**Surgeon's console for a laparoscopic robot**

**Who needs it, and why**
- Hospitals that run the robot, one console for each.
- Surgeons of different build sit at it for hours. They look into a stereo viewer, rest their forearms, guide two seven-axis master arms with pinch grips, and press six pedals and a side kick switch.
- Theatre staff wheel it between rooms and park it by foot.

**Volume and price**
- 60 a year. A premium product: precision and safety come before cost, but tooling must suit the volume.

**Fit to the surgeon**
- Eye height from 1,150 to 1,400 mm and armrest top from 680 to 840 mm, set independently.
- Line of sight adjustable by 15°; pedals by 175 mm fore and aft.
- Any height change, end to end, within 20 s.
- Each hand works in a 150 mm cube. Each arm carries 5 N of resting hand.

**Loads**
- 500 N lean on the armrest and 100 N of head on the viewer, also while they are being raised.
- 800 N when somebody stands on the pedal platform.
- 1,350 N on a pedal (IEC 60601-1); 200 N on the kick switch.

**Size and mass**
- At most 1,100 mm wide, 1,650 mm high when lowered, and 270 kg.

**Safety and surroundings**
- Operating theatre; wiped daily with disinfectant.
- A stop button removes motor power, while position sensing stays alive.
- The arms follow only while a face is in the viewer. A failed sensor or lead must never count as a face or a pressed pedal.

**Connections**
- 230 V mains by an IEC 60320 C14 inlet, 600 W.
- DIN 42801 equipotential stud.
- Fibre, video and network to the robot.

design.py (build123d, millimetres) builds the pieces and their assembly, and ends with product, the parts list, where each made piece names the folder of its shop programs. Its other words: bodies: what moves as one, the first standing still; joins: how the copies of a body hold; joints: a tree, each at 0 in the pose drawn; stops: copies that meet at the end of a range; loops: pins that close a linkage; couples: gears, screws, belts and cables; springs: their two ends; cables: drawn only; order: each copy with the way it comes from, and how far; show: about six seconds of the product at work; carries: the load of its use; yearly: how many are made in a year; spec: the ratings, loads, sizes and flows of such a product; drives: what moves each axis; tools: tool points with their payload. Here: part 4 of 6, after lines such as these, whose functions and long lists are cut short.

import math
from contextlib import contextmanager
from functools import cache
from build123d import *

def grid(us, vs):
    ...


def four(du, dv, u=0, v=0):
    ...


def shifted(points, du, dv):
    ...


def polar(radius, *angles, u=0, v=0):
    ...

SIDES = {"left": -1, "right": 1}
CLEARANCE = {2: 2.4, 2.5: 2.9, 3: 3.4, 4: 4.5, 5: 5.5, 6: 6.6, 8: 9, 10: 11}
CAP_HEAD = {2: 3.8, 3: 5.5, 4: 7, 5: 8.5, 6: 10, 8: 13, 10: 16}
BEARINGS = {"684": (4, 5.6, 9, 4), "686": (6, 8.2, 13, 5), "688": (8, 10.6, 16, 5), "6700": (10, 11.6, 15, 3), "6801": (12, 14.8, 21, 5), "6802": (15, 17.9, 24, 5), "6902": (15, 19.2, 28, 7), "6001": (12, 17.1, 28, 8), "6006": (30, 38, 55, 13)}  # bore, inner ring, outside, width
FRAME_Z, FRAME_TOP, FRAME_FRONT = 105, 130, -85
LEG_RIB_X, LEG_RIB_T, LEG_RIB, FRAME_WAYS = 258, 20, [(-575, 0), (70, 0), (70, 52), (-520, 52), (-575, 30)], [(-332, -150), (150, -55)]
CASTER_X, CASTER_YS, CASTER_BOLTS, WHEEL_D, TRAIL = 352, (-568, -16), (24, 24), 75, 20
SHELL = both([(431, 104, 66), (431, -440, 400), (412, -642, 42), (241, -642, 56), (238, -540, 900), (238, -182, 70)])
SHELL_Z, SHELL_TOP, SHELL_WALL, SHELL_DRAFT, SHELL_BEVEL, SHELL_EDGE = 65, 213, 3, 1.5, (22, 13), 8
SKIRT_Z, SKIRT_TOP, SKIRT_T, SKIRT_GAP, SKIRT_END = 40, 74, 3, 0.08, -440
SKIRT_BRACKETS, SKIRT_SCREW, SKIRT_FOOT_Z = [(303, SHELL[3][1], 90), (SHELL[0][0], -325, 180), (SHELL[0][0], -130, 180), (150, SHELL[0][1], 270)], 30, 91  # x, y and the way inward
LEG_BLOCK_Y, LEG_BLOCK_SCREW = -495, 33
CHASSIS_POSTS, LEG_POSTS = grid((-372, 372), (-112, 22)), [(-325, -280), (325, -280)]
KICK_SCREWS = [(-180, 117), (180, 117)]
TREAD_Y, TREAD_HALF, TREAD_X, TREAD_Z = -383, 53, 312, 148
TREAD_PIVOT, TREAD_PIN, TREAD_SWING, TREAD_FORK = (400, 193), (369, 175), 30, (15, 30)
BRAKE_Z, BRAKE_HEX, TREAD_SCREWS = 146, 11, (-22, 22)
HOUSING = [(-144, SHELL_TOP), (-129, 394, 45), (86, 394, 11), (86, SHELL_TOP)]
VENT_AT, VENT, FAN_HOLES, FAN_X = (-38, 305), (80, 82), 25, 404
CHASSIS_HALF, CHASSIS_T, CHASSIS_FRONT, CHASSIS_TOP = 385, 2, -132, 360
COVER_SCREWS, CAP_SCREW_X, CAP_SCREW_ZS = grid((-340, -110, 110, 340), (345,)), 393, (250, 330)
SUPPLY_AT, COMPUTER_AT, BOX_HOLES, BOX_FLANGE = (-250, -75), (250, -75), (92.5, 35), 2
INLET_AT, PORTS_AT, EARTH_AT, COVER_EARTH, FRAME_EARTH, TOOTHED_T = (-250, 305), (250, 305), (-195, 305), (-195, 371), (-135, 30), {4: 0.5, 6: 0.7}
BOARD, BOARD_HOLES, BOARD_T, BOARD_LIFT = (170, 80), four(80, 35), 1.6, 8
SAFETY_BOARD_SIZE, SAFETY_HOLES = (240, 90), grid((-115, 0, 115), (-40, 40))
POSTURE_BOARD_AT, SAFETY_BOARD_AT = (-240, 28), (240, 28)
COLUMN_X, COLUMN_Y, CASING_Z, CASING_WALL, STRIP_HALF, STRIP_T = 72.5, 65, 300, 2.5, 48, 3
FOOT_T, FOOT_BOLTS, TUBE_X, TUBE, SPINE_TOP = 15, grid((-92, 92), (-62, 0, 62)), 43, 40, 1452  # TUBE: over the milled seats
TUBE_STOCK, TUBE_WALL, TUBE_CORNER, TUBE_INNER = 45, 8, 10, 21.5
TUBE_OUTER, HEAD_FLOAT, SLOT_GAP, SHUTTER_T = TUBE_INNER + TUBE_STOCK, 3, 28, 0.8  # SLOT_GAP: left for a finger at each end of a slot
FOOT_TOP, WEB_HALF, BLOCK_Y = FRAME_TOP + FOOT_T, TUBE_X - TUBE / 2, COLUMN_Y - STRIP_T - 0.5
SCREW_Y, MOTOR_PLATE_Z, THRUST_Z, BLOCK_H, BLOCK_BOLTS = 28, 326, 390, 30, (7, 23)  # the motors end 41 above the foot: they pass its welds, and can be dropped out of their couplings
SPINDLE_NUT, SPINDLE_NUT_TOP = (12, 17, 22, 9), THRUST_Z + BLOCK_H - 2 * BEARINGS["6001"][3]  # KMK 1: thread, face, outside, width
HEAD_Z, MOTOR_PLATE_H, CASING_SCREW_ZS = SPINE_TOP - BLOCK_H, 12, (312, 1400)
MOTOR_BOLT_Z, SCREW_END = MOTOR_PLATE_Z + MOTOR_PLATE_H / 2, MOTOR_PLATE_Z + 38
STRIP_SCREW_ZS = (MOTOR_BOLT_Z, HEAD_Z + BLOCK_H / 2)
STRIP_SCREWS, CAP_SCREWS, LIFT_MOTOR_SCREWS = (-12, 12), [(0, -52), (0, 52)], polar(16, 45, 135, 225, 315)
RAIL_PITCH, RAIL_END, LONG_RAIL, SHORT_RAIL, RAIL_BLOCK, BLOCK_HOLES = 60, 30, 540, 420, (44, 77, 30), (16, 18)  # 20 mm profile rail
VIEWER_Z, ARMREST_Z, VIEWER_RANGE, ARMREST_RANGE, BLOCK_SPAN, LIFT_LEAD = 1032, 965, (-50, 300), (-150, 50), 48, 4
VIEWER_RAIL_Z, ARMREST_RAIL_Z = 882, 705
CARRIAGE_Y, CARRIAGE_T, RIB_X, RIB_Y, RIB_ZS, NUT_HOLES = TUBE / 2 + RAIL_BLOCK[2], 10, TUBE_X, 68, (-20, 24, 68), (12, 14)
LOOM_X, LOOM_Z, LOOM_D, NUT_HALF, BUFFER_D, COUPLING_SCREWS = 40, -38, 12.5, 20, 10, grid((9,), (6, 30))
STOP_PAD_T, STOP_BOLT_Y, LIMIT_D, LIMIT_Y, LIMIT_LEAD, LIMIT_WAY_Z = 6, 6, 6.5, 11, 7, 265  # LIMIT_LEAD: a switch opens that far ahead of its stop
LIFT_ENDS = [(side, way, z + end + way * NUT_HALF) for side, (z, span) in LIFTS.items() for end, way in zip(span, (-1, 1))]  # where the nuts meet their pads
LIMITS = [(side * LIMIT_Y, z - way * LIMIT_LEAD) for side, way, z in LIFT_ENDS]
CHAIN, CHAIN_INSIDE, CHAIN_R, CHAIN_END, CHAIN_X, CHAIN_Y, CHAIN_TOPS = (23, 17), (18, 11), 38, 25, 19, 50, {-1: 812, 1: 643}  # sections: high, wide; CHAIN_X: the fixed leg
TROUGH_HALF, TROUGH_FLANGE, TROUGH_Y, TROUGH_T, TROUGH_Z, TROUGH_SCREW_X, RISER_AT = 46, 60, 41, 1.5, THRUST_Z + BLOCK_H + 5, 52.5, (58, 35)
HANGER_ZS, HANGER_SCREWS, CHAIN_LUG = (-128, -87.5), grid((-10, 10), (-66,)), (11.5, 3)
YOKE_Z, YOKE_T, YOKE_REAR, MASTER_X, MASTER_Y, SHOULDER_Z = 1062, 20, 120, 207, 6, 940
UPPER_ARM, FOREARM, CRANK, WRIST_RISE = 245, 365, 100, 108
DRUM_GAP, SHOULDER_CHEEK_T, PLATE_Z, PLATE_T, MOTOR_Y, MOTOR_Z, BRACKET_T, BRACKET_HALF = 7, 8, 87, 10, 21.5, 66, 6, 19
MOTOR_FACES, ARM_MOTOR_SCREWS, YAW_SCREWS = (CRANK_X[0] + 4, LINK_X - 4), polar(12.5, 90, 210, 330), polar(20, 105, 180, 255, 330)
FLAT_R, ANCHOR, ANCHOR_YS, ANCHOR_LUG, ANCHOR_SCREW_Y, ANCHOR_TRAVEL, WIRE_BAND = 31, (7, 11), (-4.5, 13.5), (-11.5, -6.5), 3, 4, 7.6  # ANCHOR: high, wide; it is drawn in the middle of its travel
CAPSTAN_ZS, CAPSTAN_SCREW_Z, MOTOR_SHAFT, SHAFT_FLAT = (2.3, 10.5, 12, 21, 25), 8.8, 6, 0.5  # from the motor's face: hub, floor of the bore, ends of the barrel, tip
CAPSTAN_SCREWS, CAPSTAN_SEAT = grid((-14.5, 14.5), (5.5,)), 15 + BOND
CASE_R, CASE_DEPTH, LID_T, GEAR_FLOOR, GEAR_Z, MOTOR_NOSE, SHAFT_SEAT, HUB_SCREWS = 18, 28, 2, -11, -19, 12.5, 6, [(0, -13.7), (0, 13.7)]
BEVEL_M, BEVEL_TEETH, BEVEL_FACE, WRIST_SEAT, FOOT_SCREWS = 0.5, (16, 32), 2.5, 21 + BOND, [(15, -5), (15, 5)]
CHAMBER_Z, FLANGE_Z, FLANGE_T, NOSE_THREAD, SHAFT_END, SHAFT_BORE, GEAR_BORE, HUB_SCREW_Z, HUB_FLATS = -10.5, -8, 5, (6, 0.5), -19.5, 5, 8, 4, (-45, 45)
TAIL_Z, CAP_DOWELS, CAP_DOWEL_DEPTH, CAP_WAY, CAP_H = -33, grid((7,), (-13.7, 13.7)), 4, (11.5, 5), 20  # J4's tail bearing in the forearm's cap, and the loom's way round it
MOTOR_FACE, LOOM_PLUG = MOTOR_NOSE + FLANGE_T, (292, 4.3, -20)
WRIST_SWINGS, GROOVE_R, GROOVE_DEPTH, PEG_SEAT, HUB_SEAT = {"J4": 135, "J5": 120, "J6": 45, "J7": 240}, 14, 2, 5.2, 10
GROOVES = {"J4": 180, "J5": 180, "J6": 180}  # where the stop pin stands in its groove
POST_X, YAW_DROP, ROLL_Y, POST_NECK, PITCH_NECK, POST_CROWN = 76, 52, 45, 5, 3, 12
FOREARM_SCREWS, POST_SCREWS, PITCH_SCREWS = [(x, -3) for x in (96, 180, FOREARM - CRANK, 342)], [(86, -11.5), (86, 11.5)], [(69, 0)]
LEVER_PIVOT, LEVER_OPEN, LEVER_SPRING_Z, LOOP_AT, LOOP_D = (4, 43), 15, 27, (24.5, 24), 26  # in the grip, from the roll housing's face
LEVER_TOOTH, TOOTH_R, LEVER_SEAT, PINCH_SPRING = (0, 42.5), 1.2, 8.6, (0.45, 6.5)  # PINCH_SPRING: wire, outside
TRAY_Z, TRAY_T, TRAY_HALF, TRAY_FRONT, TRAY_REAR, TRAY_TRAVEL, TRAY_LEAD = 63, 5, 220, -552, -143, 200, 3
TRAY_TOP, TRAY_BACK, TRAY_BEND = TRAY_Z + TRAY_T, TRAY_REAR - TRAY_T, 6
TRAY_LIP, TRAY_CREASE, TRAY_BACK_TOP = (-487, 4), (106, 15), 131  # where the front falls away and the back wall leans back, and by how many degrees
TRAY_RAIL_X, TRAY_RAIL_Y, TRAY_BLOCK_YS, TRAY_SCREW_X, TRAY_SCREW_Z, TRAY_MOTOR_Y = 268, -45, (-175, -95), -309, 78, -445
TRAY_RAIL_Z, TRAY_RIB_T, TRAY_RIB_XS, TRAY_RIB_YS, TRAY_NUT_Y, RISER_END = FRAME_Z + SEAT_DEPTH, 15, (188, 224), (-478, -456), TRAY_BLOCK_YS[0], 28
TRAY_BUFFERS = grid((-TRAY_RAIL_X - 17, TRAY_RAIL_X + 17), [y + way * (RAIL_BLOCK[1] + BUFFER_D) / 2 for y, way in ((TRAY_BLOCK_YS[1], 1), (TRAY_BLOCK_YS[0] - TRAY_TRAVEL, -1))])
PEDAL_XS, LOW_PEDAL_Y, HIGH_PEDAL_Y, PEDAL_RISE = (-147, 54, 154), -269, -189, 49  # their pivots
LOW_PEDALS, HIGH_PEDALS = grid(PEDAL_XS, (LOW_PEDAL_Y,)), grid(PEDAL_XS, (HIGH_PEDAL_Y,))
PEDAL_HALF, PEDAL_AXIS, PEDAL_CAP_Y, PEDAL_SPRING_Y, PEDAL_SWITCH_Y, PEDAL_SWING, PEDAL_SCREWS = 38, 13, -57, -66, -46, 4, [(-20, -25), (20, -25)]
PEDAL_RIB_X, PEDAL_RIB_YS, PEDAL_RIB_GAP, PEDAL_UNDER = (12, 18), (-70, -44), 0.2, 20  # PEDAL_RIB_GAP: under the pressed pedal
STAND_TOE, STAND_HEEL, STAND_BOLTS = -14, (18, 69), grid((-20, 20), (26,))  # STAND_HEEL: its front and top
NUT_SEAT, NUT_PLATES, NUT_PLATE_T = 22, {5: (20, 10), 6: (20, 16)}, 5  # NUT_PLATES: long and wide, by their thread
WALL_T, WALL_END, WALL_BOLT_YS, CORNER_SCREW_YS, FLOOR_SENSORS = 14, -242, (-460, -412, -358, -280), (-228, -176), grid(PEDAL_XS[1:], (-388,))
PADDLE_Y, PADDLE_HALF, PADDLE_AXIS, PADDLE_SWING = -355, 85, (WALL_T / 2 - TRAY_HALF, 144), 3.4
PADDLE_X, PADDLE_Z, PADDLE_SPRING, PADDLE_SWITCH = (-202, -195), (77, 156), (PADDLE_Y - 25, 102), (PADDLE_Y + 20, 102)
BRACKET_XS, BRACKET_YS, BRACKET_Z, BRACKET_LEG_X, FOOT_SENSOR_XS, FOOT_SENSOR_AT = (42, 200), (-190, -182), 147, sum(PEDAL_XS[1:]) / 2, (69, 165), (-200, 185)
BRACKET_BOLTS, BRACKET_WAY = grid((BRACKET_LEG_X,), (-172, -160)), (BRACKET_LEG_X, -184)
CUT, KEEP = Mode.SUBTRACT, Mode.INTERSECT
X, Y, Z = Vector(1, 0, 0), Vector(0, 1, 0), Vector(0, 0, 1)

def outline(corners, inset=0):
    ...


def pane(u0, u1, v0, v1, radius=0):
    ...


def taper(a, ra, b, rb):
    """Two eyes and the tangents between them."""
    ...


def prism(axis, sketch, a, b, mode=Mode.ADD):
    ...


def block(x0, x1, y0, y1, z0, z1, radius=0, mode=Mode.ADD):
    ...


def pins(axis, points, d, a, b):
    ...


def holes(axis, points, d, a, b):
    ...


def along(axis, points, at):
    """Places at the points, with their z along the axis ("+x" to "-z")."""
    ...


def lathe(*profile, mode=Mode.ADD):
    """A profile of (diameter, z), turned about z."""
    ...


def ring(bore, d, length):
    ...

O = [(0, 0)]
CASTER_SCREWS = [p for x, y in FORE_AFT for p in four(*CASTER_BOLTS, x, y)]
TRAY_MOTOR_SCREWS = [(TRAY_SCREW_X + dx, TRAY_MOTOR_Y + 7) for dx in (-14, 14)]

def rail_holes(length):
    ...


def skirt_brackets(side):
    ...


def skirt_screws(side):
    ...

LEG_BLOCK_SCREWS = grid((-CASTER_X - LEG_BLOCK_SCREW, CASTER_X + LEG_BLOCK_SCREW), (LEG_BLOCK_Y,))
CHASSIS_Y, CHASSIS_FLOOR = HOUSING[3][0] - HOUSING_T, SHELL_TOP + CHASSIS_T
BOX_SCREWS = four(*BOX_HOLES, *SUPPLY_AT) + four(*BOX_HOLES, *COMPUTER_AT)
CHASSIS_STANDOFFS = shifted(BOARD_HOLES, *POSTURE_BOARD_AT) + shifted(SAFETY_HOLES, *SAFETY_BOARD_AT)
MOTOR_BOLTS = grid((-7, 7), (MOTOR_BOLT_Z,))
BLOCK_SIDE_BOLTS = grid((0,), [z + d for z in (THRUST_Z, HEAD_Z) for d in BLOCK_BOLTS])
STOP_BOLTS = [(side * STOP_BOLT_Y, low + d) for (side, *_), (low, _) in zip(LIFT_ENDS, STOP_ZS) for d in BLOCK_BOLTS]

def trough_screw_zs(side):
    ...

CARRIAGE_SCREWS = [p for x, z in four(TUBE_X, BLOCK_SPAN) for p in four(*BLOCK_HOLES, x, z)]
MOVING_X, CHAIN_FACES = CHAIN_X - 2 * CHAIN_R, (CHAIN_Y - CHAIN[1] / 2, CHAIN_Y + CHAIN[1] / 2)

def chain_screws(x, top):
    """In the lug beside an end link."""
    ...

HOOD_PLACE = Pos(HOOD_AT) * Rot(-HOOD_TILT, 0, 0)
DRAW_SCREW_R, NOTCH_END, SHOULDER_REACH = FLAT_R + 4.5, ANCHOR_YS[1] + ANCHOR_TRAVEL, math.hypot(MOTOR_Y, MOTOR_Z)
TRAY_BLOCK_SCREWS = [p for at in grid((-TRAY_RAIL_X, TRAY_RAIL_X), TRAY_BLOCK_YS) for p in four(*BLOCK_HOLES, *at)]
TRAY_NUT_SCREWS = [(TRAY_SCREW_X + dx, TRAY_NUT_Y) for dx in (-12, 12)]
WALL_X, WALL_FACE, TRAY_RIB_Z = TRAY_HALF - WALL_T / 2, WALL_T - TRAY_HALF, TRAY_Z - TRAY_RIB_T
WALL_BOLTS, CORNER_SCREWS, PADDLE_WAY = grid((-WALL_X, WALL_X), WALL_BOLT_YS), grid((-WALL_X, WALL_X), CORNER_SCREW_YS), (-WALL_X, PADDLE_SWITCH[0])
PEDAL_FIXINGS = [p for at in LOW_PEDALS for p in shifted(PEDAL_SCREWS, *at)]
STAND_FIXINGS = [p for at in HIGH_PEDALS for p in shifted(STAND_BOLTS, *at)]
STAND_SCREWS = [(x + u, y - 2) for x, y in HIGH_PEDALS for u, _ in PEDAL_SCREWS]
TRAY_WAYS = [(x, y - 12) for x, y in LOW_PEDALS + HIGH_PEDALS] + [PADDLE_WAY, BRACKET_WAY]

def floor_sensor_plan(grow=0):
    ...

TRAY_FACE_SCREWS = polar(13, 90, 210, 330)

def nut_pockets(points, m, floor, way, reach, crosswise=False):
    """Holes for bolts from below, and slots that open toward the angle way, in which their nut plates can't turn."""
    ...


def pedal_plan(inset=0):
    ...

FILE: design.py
def make_pedal_stand():
    """Its heel reaches the tray's back wall and is bolted there: 1350 N on the pad pull each bolt with 730 N."""
    (heel, top), back, shelf = STAND_HEEL, TRAY_BACK - HIGH_PEDAL_Y - 0.3, PEDAL_RISE - 12
    with BuildPart() as p:
        prism("z", pedal_plan(-1.5), shelf, PEDAL_RISE)
        prism("x", outline([(STAND_TOE, 0), (back - 7, 0), (back, 7), (back, top, 2), (heel, top, 2), (heel, PEDAL_RISE), (-46, PEDAL_RISE), (-46, shelf), (STAND_TOE, shelf - 14, 12)]), -PEDAL_HALF + 6, PEDAL_HALF - 6)
        holes("z", [(u, -2) for u, _ in PEDAL_SCREWS], 3.3, 0, 14)
        holes("z", PEDAL_SCREWS, 9, 0, PEDAL_RISE - 5)
        holes("z", PEDAL_SCREWS, CLEARANCE[4], 0, PEDAL_RISE)
        block(-11, 11, STAND_TOE + 4, back - 4, 0, PEDAL_RISE - 6, 3, CUT)
        prism("y", pane(-28, 28, PEDAL_RISE, top - 4, 3), heel + 4, back, CUT)
        nut_pockets(STAND_BOLTS, 6, 0, 90, back)
        holes("z", [(0, -12)], 7, 0, PEDAL_RISE)
    return p.part


def make_sensor_bracket():
    """Its leg stands between the stands' heels, and its head ends 10 behind the yellow pads, which lie open from above."""
    (left, right), (front, rear), (eye, level), back = BRACKET_XS, BRACKET_YS, FOOT_SENSOR_AT, TRAY_BACK - 0.3
    with BuildPart() as p:
        prism("x", outline([(front, TRAY_TOP), (back - 7, TRAY_TOP), (back, TRAY_TOP + 7), (back, TRAY_BACK_TOP, 4), (rear, BRACKET_Z + 9), (front, BRACKET_Z + 9)]), BRACKET_LEG_X - 10, BRACKET_LEG_X + 10)
        prism("z", outline([(left, front, 1.5), (right - 22, front, 30), (right, front - 7, 1.5), (right, rear), (left, rear, 1.5)]), BRACKET_Z, 180)
        prism("x", outline([(rear, 176), (rear, 208, 2), (-190, 208, 2), (-203, 201, 3), (-212, 191, 3), (-208, 176, 3)]), left - 2, right + 2)
        prism("z", outline([(right - 26, rear), (right + 4, rear - 9), (right + 4, rear)]), BRACKET_Z, 210, CUT)  # clears the corner of the shell
        nut_pockets(BRACKET_BOLTS, 5, TRAY_TOP, 0, 11)
        for x in FOOT_SENSOR_XS:
            prism("y", pane(x - 11, x + 11, level - 4, level + 4, 3.5), eye - 20, eye, CUT)
        holes("y", grid(FOOT_SENSOR_XS, (level,)), 4, eye, rear)
        prism("y", taper((FOOT_SENSOR_XS[0], level), 3, (FOOT_SENSOR_XS[1], level), 3), rear - 5, rear, CUT)
        holes("z", [BRACKET_WAY], 6, TRAY_TOP, level)
    return p.part


def make_floor_sensor():
    with BuildPart() as p:
        prism("z", floor_sensor_plan(), 0, TRAY_T)
        prism("z", floor_sensor_plan(3), -4, 0)
    return p.part


# Standard parts
@cache
def make_screw(standard, m, length):
    with BuildPart() as p:
        tip = [(m, 0.12 * m - length), (0.76 * m, -length), (0, -length)]
        if standard == "ISO4762":
            lathe((0, m), (0.9 * CAP_HEAD[m], m), (CAP_HEAD[m], 0.9 * m), (CAP_HEAD[m], 0), (m, 0), *tip)
            prism("z", outline(polar(0.46 * m, *range(0, 360, 60))), 0.45 * m, m, CUT)
        elif standard == "ISO10642":
            lathe((0, 0), (2.24 * m, 0), (m, -0.62 * m), *tip)
            prism("z", outline(polar(0.36 * m, *range(0, 360, 60))), -0.44 * m, 0, CUT)
        elif standard == "ISO7380":
            lathe((0, 0.55 * m), (0.77 * m, 0.55 * m), (1.73 * m, 0.22 * m), (1.9 * m, 0.08 * m), (1.9 * m, 0), (m, 0), *tip)
            prism("z", outline(polar(0.33 * m, *range(0, 360, 60))), 0.15 * m, m, CUT)
        elif standard == "ISO4026":
            lathe((0, 0), (m, 0), *tip)
        else:
            lathe((0, 0.83 * m), (1.24 * m, 0.83 * m), (1.9 * m, 0.48 * m), (1.9 * m, 0), (m, 0), (m, 0.8 * m - length), (0.2 * m, -length), (0, -length))
    return p.part


def make_bearing(size, outer):
    bore, split_d, d, width = BEARINGS[size]
    return ring(split_d + 0.04, d, width) if outer else ring(bore, split_d, width)


def make_hex_post(m, flats, length, stud):
    with BuildPart() as p:
        prism("z", outline(polar(flats / math.sqrt(3), *range(0, 360, 60))), 0, length)
        if stud:
            pins("z", O, m, -stud, 0)
        else:
            holes("z", O, m, 0, min(3.5 * m, length))
        holes("z", O, m, max(length - 3.5 * m, 0), length)
    return p.part


def make_clinch_nut():
    with BuildPart() as p:
        lathe((4, -0.9), (5.4, -0.9), (5.4, 0), (7.9, 0), (7.9, 2), (4, 2))
    return p.part


def make_clip():
    with BuildPart() as p:
        add(ring(9, 18.5, 1.1))
        block(2.5, 10, -3.7, 3.7, 0, 1.1, mode=CUT)
    return p.part


# Assembly: every copy's place and body, and the order in which the copies go together
places, bodies, joins, order, fasteners = {}, {"base": []}, [], [], {}
joints, loops, couples, drives, springs, stops, tools, frames = [], [], [], [], [], [], [], {}
open_steps = [order]


def vec(v):
    return [round(c, 4) + 0.0 for c in v]


class Station:
    """A body, and the frame in which its pieces are drawn."""

    def __init__(self, body, frame=Location()):
        self.body, self.frame = body, frame
        frames.setdefault(body, self)

    def point(self, *p):
        return vec((self.frame * Pos(*p)).position)

    def way(self, v):
        return vec((self.frame * Pos(v)).position - self.frame.position)

    def place(self, name, spots):
        known = places.setdefault(name, [])
        names = [f"{name}-{len(known) + k + 1}" for k in range(len(spots))]
        known += [self.frame * spot for spot in spots]
        bodies.setdefault(self.body, []).extend(names)
        return names

    def put(self, name, spots=Location(), way=None, travel=60, to=None, moving=None, **words):
        """Puts copies from that way (their own z, if left out). to: (copy, join). moving: (station, piece, place) of a unit's other part, or a list of them."""
        many = isinstance(spots, list)
        spots = spots if many else [spots]
        names = self.place(name, spots)
        other = [station.place(piece, [spot])[0] for station, piece, spot in ([moving] if isinstance(moving, tuple) else moving or [])]
        way = (spots[0] * Pos(Z)).position - spots[0].position if way is None else way
        open_steps[-1].append({"put": names + other, **(words or {"from": self.way(way), "travel": travel})})
        joins.extend([n, *to] for n in names if to)
        return names + other if many or moving else names[0]

    def screws(self, size, axis, points, seat, travel=None):
        standard, m, length = size.split()[0], *map(float, size.split()[1].strip("M").split("x"))
        name = {"ISO4762": "Cap screw", "ISO10642": "Countersunk screw", "ISO7380": "Button screw", "ISO4026": "Set screw", "TAPPING": "Tapping screw"}[standard] + " " + size.split()[1]
        fasteners[name] = (size, standard, m, length)
        return self.put(name, along(axis, points, seat), travel=travel or length + 12)

    def bearing(self, size, spot, inside, seat, way=None, travel=30):
        """Its outer ring is bonded into seat; its inner ring, which is returned, belongs to the station inside."""
        _, inner = self.put(f"Bearing {size} outer ring", spot, way, travel, (seat, "glue"), (inside, f"Bearing {size} inner ring", inside.frame.inverse() * self.frame * spot))
        return inner

    def joint(self, name, on, at, axis, span=None, kind="hinge", **words):
        joints.append({"name": name, "type": kind, "on": on.body, "moves": self.body, "at": self.point(*at), "axis": self.way(axis), **({"range": list(span)} if span else {}), **words})


@contextmanager
def group(name, way=None, travel=0, **words):
    open_steps.append(steps := [])
    yield
    open_steps.pop()
    open_steps[-1] += [{"group": name, "steps": steps}, {"put": ["@" + name], **(words or {"from": vec(way), "travel": travel})}]


def join(how, copy, *others):
    joins.extend([copy, other, how] for other in others)


def drive(joint, by, rated, peak, speed, **words):
    drives.append({"joint": joint, "by": by, "rated": rated, "peak": peak, "speed": speed, **words})


def stop(joint, ends, *between):
    stops.extend({"joint": joint, "at": at, "between": list(between)} for at in ends)


def one(axis, point, at):
    return along(axis, [point], at)[0]


base, viewer, armrest, tray = (Station(name) for name in ("base", "viewer carriage", "armrest", "tray"))
hood = Station("hood", HOOD_PLACE)


def fit_undercarriage():
    frame = base.put("Base frame")
    base.put("Leg rib", [Location(Plane((x, 0, FRAME_TOP), Y, X)) for x in (-LEG_RIB_X - LEG_RIB_T, LEG_RIB_X)], Z, to=(frame, "weld"))  # stitch fillets on both sides
    base.put("Toothed washer M4", one("+z", FRAME_EARTH, FRAME_TOP), travel=10)
    base.screws("ISO7380 M4x8", "+z", [FRAME_EARTH], FRAME_TOP + TOOTHED_T[4])
    lean, detents = math.degrees(math.atan2(TREAD_PIN[1] - BRAKE_Z, TREAD_PIN[0] - CASTER_X)), {}
    on_rod = lambda side, y: Pos(side * CASTER_X, y, BRAKE_Z) * Rot(-90, 0, 0) * Rot(0, 0, -side * lean)
    for k, ((name, side), y) in enumerate(grid(SIDES.items(), CASTER_YS), 1):
        fork, wheel = Station(f"caster {k}", Pos(side * CASTER_X, y)), Station(f"wheel {k}", Pos(side * CASTER_X, y - TRAIL, WHEEL_D / 2) * Rot(0, 90, 0))
        stem, _, _, cam = base.put("Caster", fork.frame, -Z, 70, moving=[(fork, "Caster fork", Location()), (wheel, "Caster wheel", Location()), (Station(f"{name} brake rod"), "Caster cam", on_rod(side, y))])
        detents[name] = [stem, cam]
        fork.joint(f"caster {k}", base, (0, 0, FRAME_Z - 12), Z)
        wheel.joint(f"wheel {k}", fork, (0, 0, 0), Z)
    base.screws("ISO4762 M8x35", "+z", CASTER_SCREWS, FRAME_TOP)
    for name, side in SIDES.items():
        turned = Pos(0, TREAD_Y) * Rot(0, 0, 90 - 90 * side)
        tread, shaft = Station(f"{name} tread", Pos(0, TREAD_Y)), frames[f"{name} brake rod"]
        seat = turned * Pos(CASTER_X, 0, BRAKE_Z) * Rot(90, 0, 0) * Rot(0, 0, lean)
        shaft.put("Brake lever", seat, Z)
        shaft.put("Brake rod", on_rod(side, 0), -Y, 620)
        fasteners["Set screw M4x6"] = ("ISO4026 M4x6", "ISO4026", 4, 6)
        shaft.put("Set screw M4x6", seat * Rot(0, 0, -60) * one("-x", (0, 0), -BRAKE_HEX / 2 - 6), travel=20)
        tread.joint(f"{name} tread", base, (side * TREAD_PIVOT[0], 0, TREAD_PIVOT[1]), Y * -side, (0, TREAD_SWING), holds_by=detents[name])
        shaft.joint(f"{name} brake rod", base, (side * CASTER_X, TREAD_Y, BRAKE_Z), Y * side)
        loops.append({"between": [shaft.body, tread.body], "type": "slot", "at": [side * TREAD_PIN[0], TREAD_Y, TREAD_PIN[1]], "axis": [0, 1, 0], "along": vec((seat * Pos(X)).position - seat.position)})
    base.put("Kick panel", way=-Y)
    base.screws("ISO7380 M4x12", "-y", KICK_SCREWS, FRAME_FRONT - 3)


def fit_treads():
    for name, side in SIDES.items():
        tread = frames[f"{name} tread"]
        with group(f"{name} brake", path=[[side * 7, 0, 12], [0, 0, 120]]):
            base.put("Tread post", Pos(side * TREAD_PIVOT[0], TREAD_Y, FRAME_TOP))
            plate = tread.put(f"{name.title()} tread")
            for pin, (x, z), half in (("Dowel 6x80", TREAD_PIVOT, 40), ("Dowel 6x28", TREAD_PIN, 14)):
                tread.put(pin, one("+y", (side * x, z), -half), travel=110, to=(plate, "glue"))
        base.screws("ISO4762 M6x35", "-z", [(side * TREAD_PIVOT[0], TREAD_Y + d) for d in TREAD_SCREWS], FRAME_Z)
        stop(f"{name} tread", (TREAD_SWING,), plate, "Base frame-1")


def fit_pedal(k, at, colour):
    seat = Station("tray", at)
    pedal = Station(f"pedal {k}", at)
    foot = seat.put("Pedal base")
    seat.put("Hall switch", Pos(0, PEDAL_SWITCH_Y, 3), to=(foot, "glue"))
    spring = seat.put("Pedal spring", Pos(0, PEDAL_SPRING_Y, 3))
    with group(f"pedal {k}", Z, 40):
        lever = pedal.put("Pedal")
        pedal.put("Magnet", Pos(0, PEDAL_SWITCH_Y, 15.5), -Z, to=(lever, "glue"))
        pedal.put(f"{colour} pedal pad", to=(lever, "glue"))
    seat.put("Dowel 4x75", one("+x", (0, PEDAL_AXIS), -37.5), travel=90, to=(foot, "glue"))
    pedal.joint(f"pedal {k}", tray, (0, 0, PEDAL_AXIS), X, (0, PEDAL_SWING))
    stop(f"pedal {k}", (0, PEDAL_SWING), lever, foot)
    springs.append({"copy": spring, "from": ["tray", seat.point(0, PEDAL_SPRING_Y, 3)], "to": [pedal.body, seat.point(0, PEDAL_SPRING_Y, PEDAL_UNDER)]})


def fit_nuts(m, points, way, crosswise=False):
    tray.put(f"Nut plate M{m}", [Pos(*at, TRAY_TOP + NUT_SEAT) * Rot(0, 0, way + 90 * crosswise) for at in points], X.rotate(Axis.Z, way), 30)


def fit_tray():
    for x in (-TRAY_RAIL_X, TRAY_RAIL_X):
        seat = Pos(x, TRAY_RAIL_Y, TRAY_RAIL_Z) * Rot(180, 0, 90)
        base.put("Short rail", seat)
        base.screws("ISO4762 M5x16", "-z", [(x, TRAY_RAIL_Y - d) for d in rail_holes(SHORT_RAIL)], TRAY_RAIL_Z - 9)
        runners = [tray.put("Rail block", seat * Pos(TRAY_RAIL_Y - y, 0), Y, TRAY_RAIL_Y - y + 50) for y in TRAY_BLOCK_YS]
    for end, runner, buffer in zip((TRAY_TRAVEL, 0), runners, base.put("Buffer", along("-z", TRAY_BUFFERS, FRAME_Z))[:1:-1]):
        stop("tray slide", (end,), runner, buffer)
    axis = Location(Plane((TRAY_SCREW_X, TRAY_MOTOR_Y, TRAY_SCREW_Z), -X, Y))
    screw = Station("tray screw", axis)
    with group("tray drive", -Z, 70):
        base.put("Tray motor bracket", axis)
        motor = base.put("Tray motor", axis, -Y, 330, moving=(screw, "Tray lead screw", Location()))
        Station("base", axis).screws("ISO4762 M3x12", "+z", TRAY_FACE_SCREWS, 7)
        nut = tray.put("Tray nut", Pos(TRAY_SCREW_X, TRAY_NUT_Y, TRAY_SCREW_Z), Y)
    base.screws("ISO4762 M6x35", "+z", TRAY_MOTOR_SCREWS, FRAME_TOP)
    with group("tray", -Z, 200):
        floor = tray.put("Tray")
        tray.put("Tray rib", way=-Z, to=(floor, "weld"))  # stitch fillets on both sides
        tray.put("Grommet", along("-z", TRAY_WAYS, TRAY_Z), travel=25, to=(floor, "press"))
        tray.put("Floor sensor", along("+z", FLOOR_SENSORS, TRAY_Z), -Z, to=(floor, "glue"))
        paddle, face = Station("kick paddle"), WALL_FACE
        with group("kick wall", Z, 60):
            wall = tray.put("Left tray wall")
            tray.put("Hall switch", one("+x", PADDLE_SWITCH, face - 8) * Rot(0, 0, 90), to=(wall, "glue"))
            spring = tray.put("Paddle spring", one("+x", PADDLE_SPRING, face - 10))
            with group("paddle", X, 40):
                plate = paddle.put("Kick paddle")
                paddle.put("Magnet", one("+x", PADDLE_SWITCH, PADDLE_X[0]), -X, to=(plate, "glue"))
            tray.put("Dowel 4x75", one("+y", PADDLE_AXIS, PADDLE_Y - 37.5), travel=160, to=(wall, "glue"))
        stop("kick paddle", (0, PADDLE_SWING), plate, wall)
        paddle.joint("kick paddle", tray, (PADDLE_AXIS[0], PADDLE_Y, PADDLE_AXIS[1]), Y, (0, PADDLE_SWING))
        springs.append({"copy": spring, "from": ["tray", [face - 10, *PADDLE_SPRING]], "to": [paddle.body, [PADDLE_X[0], *PADDLE_SPRING]]})
        for piece in ("Right tray wall", "Left tray corner", "Right tray corner"):
            tray.put(piece, travel=110)
        for side in SIDES.values():
            fit_nuts(5, grid((side * WALL_X,), WALL_BOLT_YS), 90 - 90 * side, crosswise=True)
        tray.screws("ISO4762 M5x50", "-z", WALL_BOLTS, TRAY_RIB_Z)
        with group("sensor bracket", Z, 110):
            bracket = tray.put("Sensor bracket")
            tray.put("Foot sensor", along("-y", grid(FOOT_SENSOR_XS, FOOT_SENSOR_AT[1:]), FOOT_SENSOR_AT[0]), to=(bracket, "glue"))
            fit_nuts(5, BRACKET_BOLTS, 0)
        for k, ((x, y), colour) in enumerate(zip(HIGH_PEDALS, ("Black", "Yellow", "Yellow"))):
            with group(f"high pedal {k + 1}", path=[[0, -70, 0], [0, 0, 120]]):
                fit_pedal(k + 4, Pos(x, y, TRAY_TOP + PEDAL_RISE), colour)
                tray.put("Pedal stand", Pos(x, y, TRAY_TOP), -Z)
                tray.screws("TAPPING 4.2x16", "-z", [(x + u, y + v) for u, v in PEDAL_SCREWS], TRAY_TOP + PEDAL_RISE - 5, 60)
                fit_nuts(6, shifted(STAND_BOLTS, x, y), 90)
        for k, ((x, y), colour) in enumerate(zip(LOW_PEDALS, ("Black", "Blue", "Blue"))):
            with group(f"low pedal {k + 1}", path=[[0, -40, 0], [0, 0, 120]]):
                fit_pedal(k + 1, Pos(x, y, TRAY_TOP), colour)
        tray.screws("ISO4762 M5x35", "-z", BRACKET_BOLTS, TRAY_Z)
        tray.screws("ISO4762 M6x35", "-z", STAND_FIXINGS, TRAY_Z)
        tray.screws("TAPPING 4.2x16", "-z", CORNER_SCREWS + PEDAL_FIXINGS + STAND_SCREWS, TRAY_Z, 40)
        tray.put("Tray riser", [Pos(x, 0) for x in (-TRAY_RAIL_X, TRAY_RAIL_X)])
    tray.screws("ISO4762 M5x35", "-z", TRAY_BLOCK_SCREWS, TRAY_RIB_Z)
    tray.screws("ISO4762 M5x25", "-z", TRAY_NUT_SCREWS, TRAY_RIB_Z)
    tray.joint("tray slide", base, (0, sum(TRAY_BLOCK_YS) / 2, TRAY_TOP), -Y, (0, TRAY_TRAVEL), "slide")
    screw.joint("tray screw", base, (0, 0, 0), Z)
    couples.append({"follows": "tray screw", "drive": "tray slide", "ratio": 360 / TRAY_LEAD, "between": [motor[1], nut], "unit": True})
    drive("tray slide", motor, 200, 400, 20)


def fit_chain(side, spine, rider):
    end, top, flange, zs = "Rear" if side > 0 else "Front", CHAIN_TOPS[side], TUBE_STOCK / 2 + TROUGH_T, trough_screw_zs(side)
    with group(f"{end} trough", Y * side, 40):
        trough = spine.put(f"{end} trough")
        spine.put("Clinch nut", along("-y", chain_screws(CHAIN_X, top), TROUGH_Y - TROUGH_T), to=(trough, "press"))
    spine.put("Cable tie", [Pos(TROUGH_SCREW_X, flange, z) for z in zs], Y, 30)
    for x, seat in ((-TROUGH_SCREW_X, flange), (TROUGH_SCREW_X, flange + 1)):
        spine.screws("ISO7380 M4x8", "+y", grid((x,), zs), seat)
    spine.put(f"{end} chain", way=Y, travel=40, moving=(rider, f"{end} chain end", Location()))
    spine.screws("ISO7380 M4x8", "+y", chain_screws(CHAIN_X, top), TROUGH_Y + CHAIN_LUG[1])
    rider.screws("TAPPING 4.2x13", "+y", chain_screws(MOVING_X, HANGER_ZS[0]), CHAIN_Y + 2 + CHAIN_LUG[1])

def fit_column():
    lifts = [("viewer lift", viewer, -1, VIEWER_Z, VIEWER_RANGE, "Long rail", VIEWER_RAIL_Z, LONG_RAIL, 1500), ("armrest lift", armrest, 1, ARMREST_Z, ARMREST_RANGE, "Short rail", ARMREST_RAIL_Z, SHORT_RAIL, 2000)]
    spindles = {side: Station(f"{name} screw", Pos(0, side * SCREW_Y)) for name, _, side, *_ in lifts}

    def bolt(points):
        for axis, side in (("-x", -1), ("+x", 1)):
            base.screws("ISO10642 M5x55", axis, points, side * TUBE_OUTER)

    def fit_stop(side, way, source):
        k = [end[:2] for end in LIFT_ENDS].index((side, way))
        seat = Rot(0, 0, 90 - 90 * side) * Pos(0, 0, LIFT_ENDS[k][2]) * Rot(0, 90 - 90 * way, 0)
        with group(f"stop {k + 1}", source, 110):
            pad = base.put("Stop pad", seat, -Z * way)
            base.put("Stop block", seat * Pos(0, 0, STOP_PAD_T), to=(pad, "glue"))
        bolt(STOP_BOLTS[2 * k : 2 * k + 2])
        return pad

    with group("column", Z, 80):
        foot = base.put("Spine foot", Pos(0, 0, FRAME_TOP))
        for name, side in SIDES.items():
            tube = base.put(f"{name.title()} spine tube", Pos(side * TUBE_X, 0), to=(foot, "weld"))  # MAG fillet all round
        motors = {}
        with group("lift motors", -Y, 140):
            base.put("Motor plate", Pos(0, 0, MOTOR_PLATE_Z))
            for side, spindle in spindles.items():
                motors[side] = base.put("Lift motor", Pos(0, side * SCREW_Y, MOTOR_PLATE_Z), -Z, moving=(spindle, "Lift motor shaft", Pos(0, 0, MOTOR_PLATE_Z)))
                base.screws("ISO4762 M4x12", "+z", [(u, v + side * SCREW_Y) for u, v in LIFT_MOTOR_SCREWS], MOTOR_PLATE_Z + 7)
                with group(f"coupling {side}", Z, 40):
                    motors[side].append(spindle.put("Coupling", Pos(0, 0, MOTOR_PLATE_Z + 18), to=(motors[side][1], "clamp")))
                    spindle.screws("ISO4762 M3x12", "+y", [(x, MOTOR_PLATE_Z + 18 + z) for x, z in COUPLING_SCREWS], 4)
        bolt(MOTOR_BOLTS)
        thrust = base.put("Bearing block", Pos(0, 0, THRUST_Z), -Y, 140)
        bolt(BLOCK_SIDE_BOLTS[:2])
        base.put("Limit switch", along("-x", LIMITS, TUBE_INNER + 15.5), travel=19, to=(tube, "glue"))
        base.put("Grommet", one("+x", (0, LIMIT_WAY_Z), TUBE_OUTER), travel=10, to=(tube, "press"))
        screws, nuts = {}, {}
        for name, carriage, side, z, span, *_ in lifts[::-1]:
            spindle = spindles[side]
            pads = [fit_stop(side, -1, Y * side)]
            # The bearings are pressed on at the bench, by their inner rings, and locked by the nut; the screw then goes in through the stop's open side, and down into block and coupling
            with group(f"{name} spindle", path=[[0, 0, THRUST_Z + BLOCK_H + 5 - SCREW_END], [0, side * 90, 0]]):
                screws[side], nuts[side] = spindle.put("Lift screw", to=(motors[side][2], "clamp"), moving=(carriage, "Lift nut", Pos(0, side * SCREW_Y, z) * Rot(0, 0, 90 - 90 * side)))
                rings = [base.bearing("6001", Pos(0, side * SCREW_Y, THRUST_Z + BLOCK_H - d), spindle, thrust, -Z, 70) for d in (8, 16)]
                spindle.put("Spindle nut", Pos(0, 0, SPINDLE_NUT_TOP), -Z)
            join("press", screws[side], *rings)  # k5 journals, drawn at their nominal size
            pads.append(fit_stop(side, 1, -Y if side > 0 else Z))
            for end, pad in zip(span, pads):
                stop(name, (end,), nuts[side], pad)
        for name, carriage, side, z, span, rail, start, length, force in lifts:
            spindle, axis, turned = spindles[side], "+y" if side > 0 else "-y", Rot(0, 0, 90 - 90 * side)
            for x in (-TUBE_X, TUBE_X):
                seat = Location(Plane((x, side * TUBE / 2, start), Z, Y * side))
                base.put(rail, seat)
                base.screws("ISO4762 M5x16", axis, [(x, start + d) for d in rail_holes(length)], side * (TUBE / 2 + 9))
                for d in (-BLOCK_SPAN, BLOCK_SPAN):
                    carriage.put("Rail block", seat * Pos(z + d - start, 0), Z, SPINE_TOP - z + 100)
            rider = Station(carriage.body, Pos(0, 0, z) * turned)
            with group(f"{name} carriage", Y * side, 60):
                plate = rider.put("Carriage")
                rider.put("Chain hanger", way=-Y)
                rider.screws("TAPPING 4.2x13", "+y", HANGER_SCREWS, CARRIAGE_Y + 4.5)
            for size, points in (("ISO4762 M5x10", CARRIAGE_SCREWS), ("ISO4762 M5x12", four(*NUT_HOLES))):
                carriage.screws(size, axis, [(x, z + v) for x, v in points], side * (CARRIAGE_Y + 4.5))
            fit_chain(side, Station("base", turned), rider)
            carriage.put("Rear shutter" if side > 0 else "Front shutter", [turned * Pos(x, CARRIAGE_Y + CARRIAGE_T) for x in (-RIB_X, RIB_X)], Y * side, 20, (plate, "glue"))
            carriage.joint(name, base, (0, side * SCREW_Y, z), Z, span, "slide")
            spindle.joint(spindle.body, base, (0, 0, THRUST_Z), Z)
            couples.append({"follows": spindle.body, "drive": name, "ratio": -360 / LIFT_LEAD, "between": [screws[side], nuts[side]], "unit": True})
            drive(name, motors[side][:2], 1200, force, 20, brake=True)
        with group("head block", Z, 50):
            head = base.put("Bearing block", Pos(0, 0, SPINE_TOP) * Rot(180, 0, 0))
            base.put("Head bush", along("+z", grid((0,), (-SCREW_Y, SCREW_Y)), HEAD_Z), -Z, to=(head, "glue"))
        bolt(grid((0,), [SPINE_TOP - d for d in BLOCK_BOLTS]))
    base.screws("ISO4762 M10x30", "+z", FOOT_BOLTS, FOOT_TOP)


def fit_boards(station, name, screws, at, z):
    station.put(name, Pos(*at, z))
    station.screws("ISO7380 M3x8", "+z", shifted(screws, *at), z + BOARD_T)


def fit_base_covers():
    over = SPINE_TOP - SHELL_Z + 20
    base.put("Spacer post", along("+z", CHASSIS_POSTS, FRAME_TOP))
    with group("shell", Z, over):
        shell = base.put("Base shell")
        base.put("Leg post", along("+z", LEG_POSTS, FRAME_TOP), -Z)
        base.screws("ISO10642 M5x12", "+z", LEG_POSTS, SHELL_TOP)
        deck = base.put("Deck", to=(shell, "glue"))
        base.put("Deck cove", to=(deck, "glue"))
        base.put("Leg block", [Pos(x, LEG_BLOCK_Y) for x in (-CASTER_X, CASTER_X)], -Z, to=(shell, "glue"))
    base.screws("ISO4762 M5x35", "-z", LEG_POSTS, FRAME_Z)
    base.screws("TAPPING 4.2x38", "-z", LEG_BLOCK_SCREWS, FRAME_Z)
    for side in SIDES.values():
        base.put("Leg panel", Pos(side * SHELL[4][0], 0, SHELL_Z - 10) * Rot(0, side * SHELL_DRAFT, 0) * Location(Plane((-0.75 * side - 0.75, 0, 10 - SHELL_Z), Y, X)), X * -side, 5, to=(shell, "glue"))
    for name, side in SIDES.items():
        with group(f"{name} bumper", -Z, 120):
            skirt = base.put("Skirt", Pos(0, 0, (SKIRT_Z + SKIRT_TOP) / 2) * Rot(0, 90 - 90 * side, 0))
            base.put("Skirt bracket", skirt_brackets(side), to=(skirt, "weld"))  # TIG fillets on both sides
        base.screws("ISO4762 M6x25", "-z", skirt_screws(side), SKIRT_FOOT_Z)
    for axis, side, strip in (("-", -1, "Front strip"), ("+", 1, "Rear strip")):
        base.put(strip, Rot(0, 0, 90 - 90 * side), Y * side, 14)
        base.screws("ISO10642 M3x10", axis + "y", grid(STRIP_SCREWS, STRIP_SCREW_ZS), side * (BLOCK_Y + STRIP_T))
        base.put("Casing", Rot(0, 0, 90 - 90 * side), X * side, 40)
        base.screws("ISO10642 M4x16", axis + "x", grid((0,), CASING_SCREW_ZS), side * COLUMN_X)
    with group("electronics", Z, over):
        chassis = base.put("Chassis")
        base.put("Standoff M3x10", along("+z", CHASSIS_STANDOFFS, SHELL_TOP), -Z, to=(chassis, "press"))
        base.put("Clinch nut", along("-y", COVER_SCREWS, CHASSIS_Y - CHASSIS_T), to=(chassis, "press"))
        base.put("Clinch nut", along("-z", BOX_SCREWS, SHELL_TOP), to=(chassis, "press"))
        base.put("Power supply", Pos(*SUPPLY_AT, CHASSIS_FLOOR))
        base.put("Computer", Pos(*COMPUTER_AT, CHASSIS_FLOOR))
        base.screws("ISO7380 M4x8", "+z", BOX_SCREWS, CHASSIS_FLOOR + BOX_FLANGE, 80)
        fit_boards(base, "Axis board", BOARD_HOLES, POSTURE_BOARD_AT, CHASSIS_FLOOR + BOARD_LIFT)
        fit_boards(base, "Safety board", SAFETY_HOLES, SAFETY_BOARD_AT, CHASSIS_FLOOR + BOARD_LIFT)
    base.screws("ISO7380 M5x16", "+z", CHASSIS_POSTS, CHASSIS_FLOOR)
    with group("housing cover", Z, over):
        cover = base.put("Housing cover")
        base.screws("ISO7380 M4x10", "+y", [COVER_EARTH], HOUSING[3][0])
        base.put("Toothed washer M4", one("-y", COVER_EARTH, CHASSIS_Y), travel=15)
        base.put("Nut M4", one("-y", COVER_EARTH, CHASSIS_Y - TOOTHED_T[4]), travel=15)
    base.screws("ISO7380 M4x8", "+y", COVER_SCREWS, HOUSING[3][0])
    base.put("Mains inlet", one("+y", INLET_AT, CHASSIS_Y), travel=80, to=(chassis, "snap"))
    base.put("Port panel", one("+y", PORTS_AT, CHASSIS_Y), to=(chassis, "snap"))
    base.put("Earth stud", one("+y", EARTH_AT, CHASSIS_Y))
    base.put("Toothed washer M6", one("-y", EARTH_AT, CHASSIS_Y - CHASSIS_T), travel=25)
    base.put("Nut M6", one("-y", EARTH_AT, CHASSIS_Y - CHASSIS_T - TOOTHED_T[6]), travel=25)
    for name, side in SIDES.items():
        axis = "-x" if side > 0 else "+x"
        with group(f"{name} end cap", X * side, 50):
            base.put(f"{name.title()} end cap")
            base.put("Fan", one(axis, VENT_AT, side * FAN_X))
            base.screws("TAPPING 3.5x19", axis, four(FAN_HOLES, FAN_HOLES, *VENT_AT), side * (FAN_X - 10))
        base.screws("TAPPING 4.2x16", "+y", grid((side * CAP_SCREW_X,), CAP_SCREW_ZS), HOUSING[3][0])
    for side in SIDES.values():
        base.put("Collar", Pos(0, 0, HOUSING[1][1]) * Rot(0, 0, 90 + 90 * side), Y * side, 120, to=(cover, "glue"))
    base.put("Column cap", Pos(0, 0, SPINE_TOP))
    base.screws("ISO4762 M4x10", "+z", CAP_SCREWS, SPINE_TOP + 2)


def fit_wrist_joint(arm, axis, link, inside, piece, motor, rating, turn):
    """One link with the joint that it houses; returns the link and its output shaft. turn: where the shaft's flats face."""
    name = f"{arm} {axis}"
    rotor = Station(f"{name} pinion", link.frame * Pos(0, 0, GEAR_Z) * Rot(0, 90, 0))
    out = Station(inside.body, link.frame * Rot(0, 0, turn))
    case = link.put(piece)
    rings = [link.bearing("6801", Pos(0, 0, z), out, case, way, 35) for z, way in ((-5, Z), (GEAR_FLOOR, -Z))]
    shaft = out.put("Platform shaft" if axis == "J4" else "Wrist shaft", travel=40)
    join("glue", shaft, *rings)
    wheel = out.put("Bevel wheel", Pos(0, 0, GEAR_Z), -Z, 25, (shaft, "glue"))  # it cures under a 30 N weight, which preloads the pair back to back
    out.put("Wrist encoder ring", Pos(0, 0, SHAFT_END), -Z, 25, (shaft, "glue"))
    with group(f"{name} motor", link.way(-Z), 25):
        half_tooth = Rot(0, 0, 180 / BEVEL_TEETH[0])
        link.put("Motor flange")
        unit = link.put(motor, way=X, travel=20, moving=(rotor, motor + " shaft", half_tooth))
        pinion = rotor.put("Bevel pinion", half_tooth, -Z, 20, (unit[1], "glue"))
    link.screws("ISO4762 M2x8", "+z", FOOT_SCREWS, -4)
    link.put("Wrist readhead", way=-Z, travel=25, to=(case, "glue"))
    out.joint(name, link, (0, 0, 0), Z, (-WRIST_SWINGS[axis], WRIST_SWINGS[axis]))
    rotor.joint(rotor.body, link, (0, 0, 0), Z)
    couples.append({"follows": rotor.body, "drive": name, "ratio": -BEVEL_TEETH[1] / BEVEL_TEETH[0], "between": [pinion, wheel]})
    drive(name, unit, *rating)
    return case, shaft


def fit_hub(housing, carried, turn, length=6):
    for angle in HUB_FLATS:
        Station(carried.body, housing.frame * Rot(0, 0, turn + angle)).screws(f"ISO4026 M3x{length}", "+x", [(0, HUB_SCREW_Z)], HUB_SEAT / 2 - SHAFT_FLAT + length, 18)


def fit_wrist_stop(arm, axis, housing, case, carried, link):
    """A pin in the carried link runs in the groove of the case that carries it."""
    seat = one("-z", polar(GROOVE_R, GROOVES[axis])[0], 1 + PEG_SEAT)
    pin = Station(carried.body, housing.frame).put("Dowel 3x8", seat, travel=12, to=(link, "press"))
    stop(f"{arm} {axis}", (-WRIST_SWINGS[axis], WRIST_SWINGS[axis]), pin, case)


def fit_gimbal(name, side, forearm):
    """Forearm, gimbal and grip are one spare part: it comes off by the loom's plug, the elbow pin and the rod screw."""
    centre = Vector(side * MASTER_X, MASTER_Y - FOREARM, SHOULDER_Z - UPPER_ARM + CASE_DEPTH / 2 + 1 + WRIST_RISE)
    platform = Station(f"{name} platform", Location(Plane(centre + X * side * POST_X, -Z, X * -side)))
    pitch = Station(f"{name} pitch link", Location(Plane(centre - Z * YAW_DROP, X * side, Z)))
    yaw = Station(f"{name} yaw link", Location(Plane(centre + Y * ROLL_Y, -Z, -Y)))
    grip = Station(f"{name} grip", yaw.frame * Rot(0, 0, 90))
    lid = -CASE_DEPTH - LID_T
    arm, shaft = fit_wrist_joint(name, "J4", forearm, platform, "Forearm", "Long wrist motor", (0.37, 0.55, 360), 90 * side)
    socket, _ = forearm.put("Loom socket", Pos(LOOM_PLUG), -Z, moving=(forearm, "Loom plug", Pos(LOOM_PLUG)))
    join("glue", socket, arm)
    forearm.put("Forearm lid", way=-Z)
    forearm.screws("ISO10642 M2x6", "-z", FOREARM_SCREWS, lid)
    forearm.put("Dowel 2x6", along("-z", CAP_DOWELS, 3 - CASE_DEPTH), travel=10, to=(arm, "press"))
    outer, inner = forearm.put("Bearing 688 outer ring", Pos(0, 0, TAIL_Z), -Z, 15, moving=(Station(platform.body, forearm.frame), "Bearing 688 inner ring", Pos(0, 0, TAIL_Z)))
    join("glue", inner, shaft)
    forearm.put("Forearm cap", Pos(0, 0, -CASE_DEPTH) * Rot(180, 0, 0), to=(outer, "glue"))
    forearm.screws("ISO4762 M2x12", "-z", HUB_SCREWS, -CASE_DEPTH - 8, 30)
    with group(f"{name} platform", Z, 20):
        link, _ = fit_wrist_joint(name, "J5", platform, pitch, "Platform", "Long wrist motor", (0.37, 0.55, 540), 180)
        fit_wrist_stop(name, "J4", forearm, arm, platform, link)
        platform.put("Platform lid", way=-Z)
        platform.screws("ISO4762 M2x12", "-z", HUB_SCREWS, -CASE_DEPTH - 8, 30)
        platform.screws("ISO10642 M2x6", "-z", POST_SCREWS, lid)
    fit_hub(forearm, platform, 90 * side)
    with group(f"{name} pitch link", X * -side, 20):
        case, (link, _) = link, fit_wrist_joint(name, "J6", pitch, yaw, "Pitch link", "Short wrist motor", (0.21, 0.32, 540), -90 * side)
        fit_wrist_stop(name, "J5", platform, case, pitch, link)
        pitch.put("Pitch lid", way=-Z)
        pitch.screws("ISO10642 M2x6", "-z", HUB_SCREWS + PITCH_SCREWS, lid)
    fit_hub(platform, pitch, 180)
    with group(f"{name} yaw link", Z, 20):
        case, (link, shaft) = link, fit_wrist_joint(name, "J7", yaw, grip, "Yaw link", "Roll motor", (0.02, 0.05, 720), 0)
        fit_wrist_stop(name, "J6", pitch, case, yaw, link)
        # The grip's leads pass a slip ring: it may be spun without end, and needs neither a stop nor a count of its turns
        stator, rotor = yaw.put("Slip ring", way=-Z, travel=20, moving=(Station(grip.body, yaw.frame), "Slip ring rotor", Location()))
        join("glue", rotor, shaft)
        yaw.put("Yaw lid", way=-Z, to=(stator, "glue"))
        yaw.screws("ISO10642 M2x6", "-z", HUB_SCREWS, lid)
    fit_hub(pitch, yaw, -90 * side)
    with group(f"{name} grip", -Y, 20):
        stem = grip.put("Grip")
        grip.put("Pinch sensor", one("+x", (0, 17), -1.5), to=(stem, "glue"))
        spring = grip.put("Pinch spring", one("+x", (0, LEVER_SPRING_Z), -LEVER_SEAT))  # 1.1 to 2.3 N, 200 to 430 MPa: it lasts
        ends = []
        for finger, piece, turn, span in (("finger", "Pinch lever", 0, (0, LEVER_OPEN)), ("thumb", "Thumb lever", 180, None)):
            seat, lever = Station(grip.body, grip.frame * Rot(0, 0, turn)), Station(f"{name} {finger} lever", grip.frame * Rot(0, 0, turn))
            blade = lever.put(piece, path=[lever.way((20, 0, -2.5 * (turn > 0)))])
            seat.put("Dowel 2x12", one("+y", LEVER_PIVOT, -6), to=(stem, "press"))
            lever.put("Finger loop", Pos(LOOP_AT[0] - 0.5, 0, LOOP_AT[1] - 5.5), X, to=(blade, "glue"))  # soft: it lies flat on the lever
            seat.put("Finger clutch", way=Y, to=(stem, "glue"))
            lever.joint(f"{name} {finger}", grip, (LEVER_PIVOT[0], 0, LEVER_PIVOT[1]), Y, span)
            stop(f"{name} {finger}", span or (), blade, stem)
            ends.append([lever.body, lever.point(LEVER_SEAT, 0, LEVER_SPRING_Z)])
        springs.append({"copy": spring, "from": ends[1], "to": ends[0]})
        (x, z), (u, v) = LEVER_TOOTH, LEVER_PIVOT
        loops.append({"between": [body for body, _ in ends], "type": "slot", "at": grip.point(x, 0, z), "axis": grip.way(Y), "along": grip.way(Vector(u - x, 0, v - z).normalized())})
    fit_hub(yaw, grip, 0, 4)
    tools.append({"on": stem, "at": grip.point(0, 0, LOOP_AT[1]), "payload_kg": 0.5})
    return arm


def fit_capstan_motor(name, station, seat, holder):
    rotor, face = Station(f"{name} motor", station.frame * seat), Station(station.body, station.frame * seat)
    unit = face.put("Arm motor", way=-Z, travel=40, moving=(rotor, "Arm motor shaft", Location()))
    face.screws("ISO10642 M3x10", "+z", ARM_MOTOR_SCREWS, BRACKET_T)
    rotor.joint(rotor.body, station, (0, 0, 0), Z)
    ring = face.bearing("6700", Pos(0, 0, CAPSTAN_ZS[0]), rotor, holder)
    capstan = rotor.put("Capstan", to=(ring, "glue"))
    rotor.screws("ISO4026 M3x4", "+x", [(0, CAPSTAN_SCREW_Z)], MOTOR_SHAFT / 2 - SHAFT_FLAT + 4, 8)
    return unit, capstan


def fit_capstan_bridge(name, body, capstan):
    rotor = frames[f"{name} motor"]
    face = Station(body, rotor.frame)
    with group(f"{name} bridge", face.way(Z), 30):
        bridge = face.put("Capstan bridge")
        join("glue", capstan, face.bearing("684", Pos(0, 0, CAPSTAN_ZS[3]), rotor, bridge))
    face.screws("ISO4762 M3x20", "+z", CAPSTAN_SCREWS, BRACKET_T + 15)


def fit_rope_anchor(body, place):
    notch = Station(body, place)
    notch.put("Rope anchor", way=X, travel=15)
    notch.screws("ISO7380 M3x12", "-y", [(DRAW_SCREW_R, 0)], ANCHOR_LUG[0])
    notch.screws("ISO7380 M3x12", "+x", [(ANCHOR_SCREW_Y, 0)], FLAT_R + ANCHOR[0])
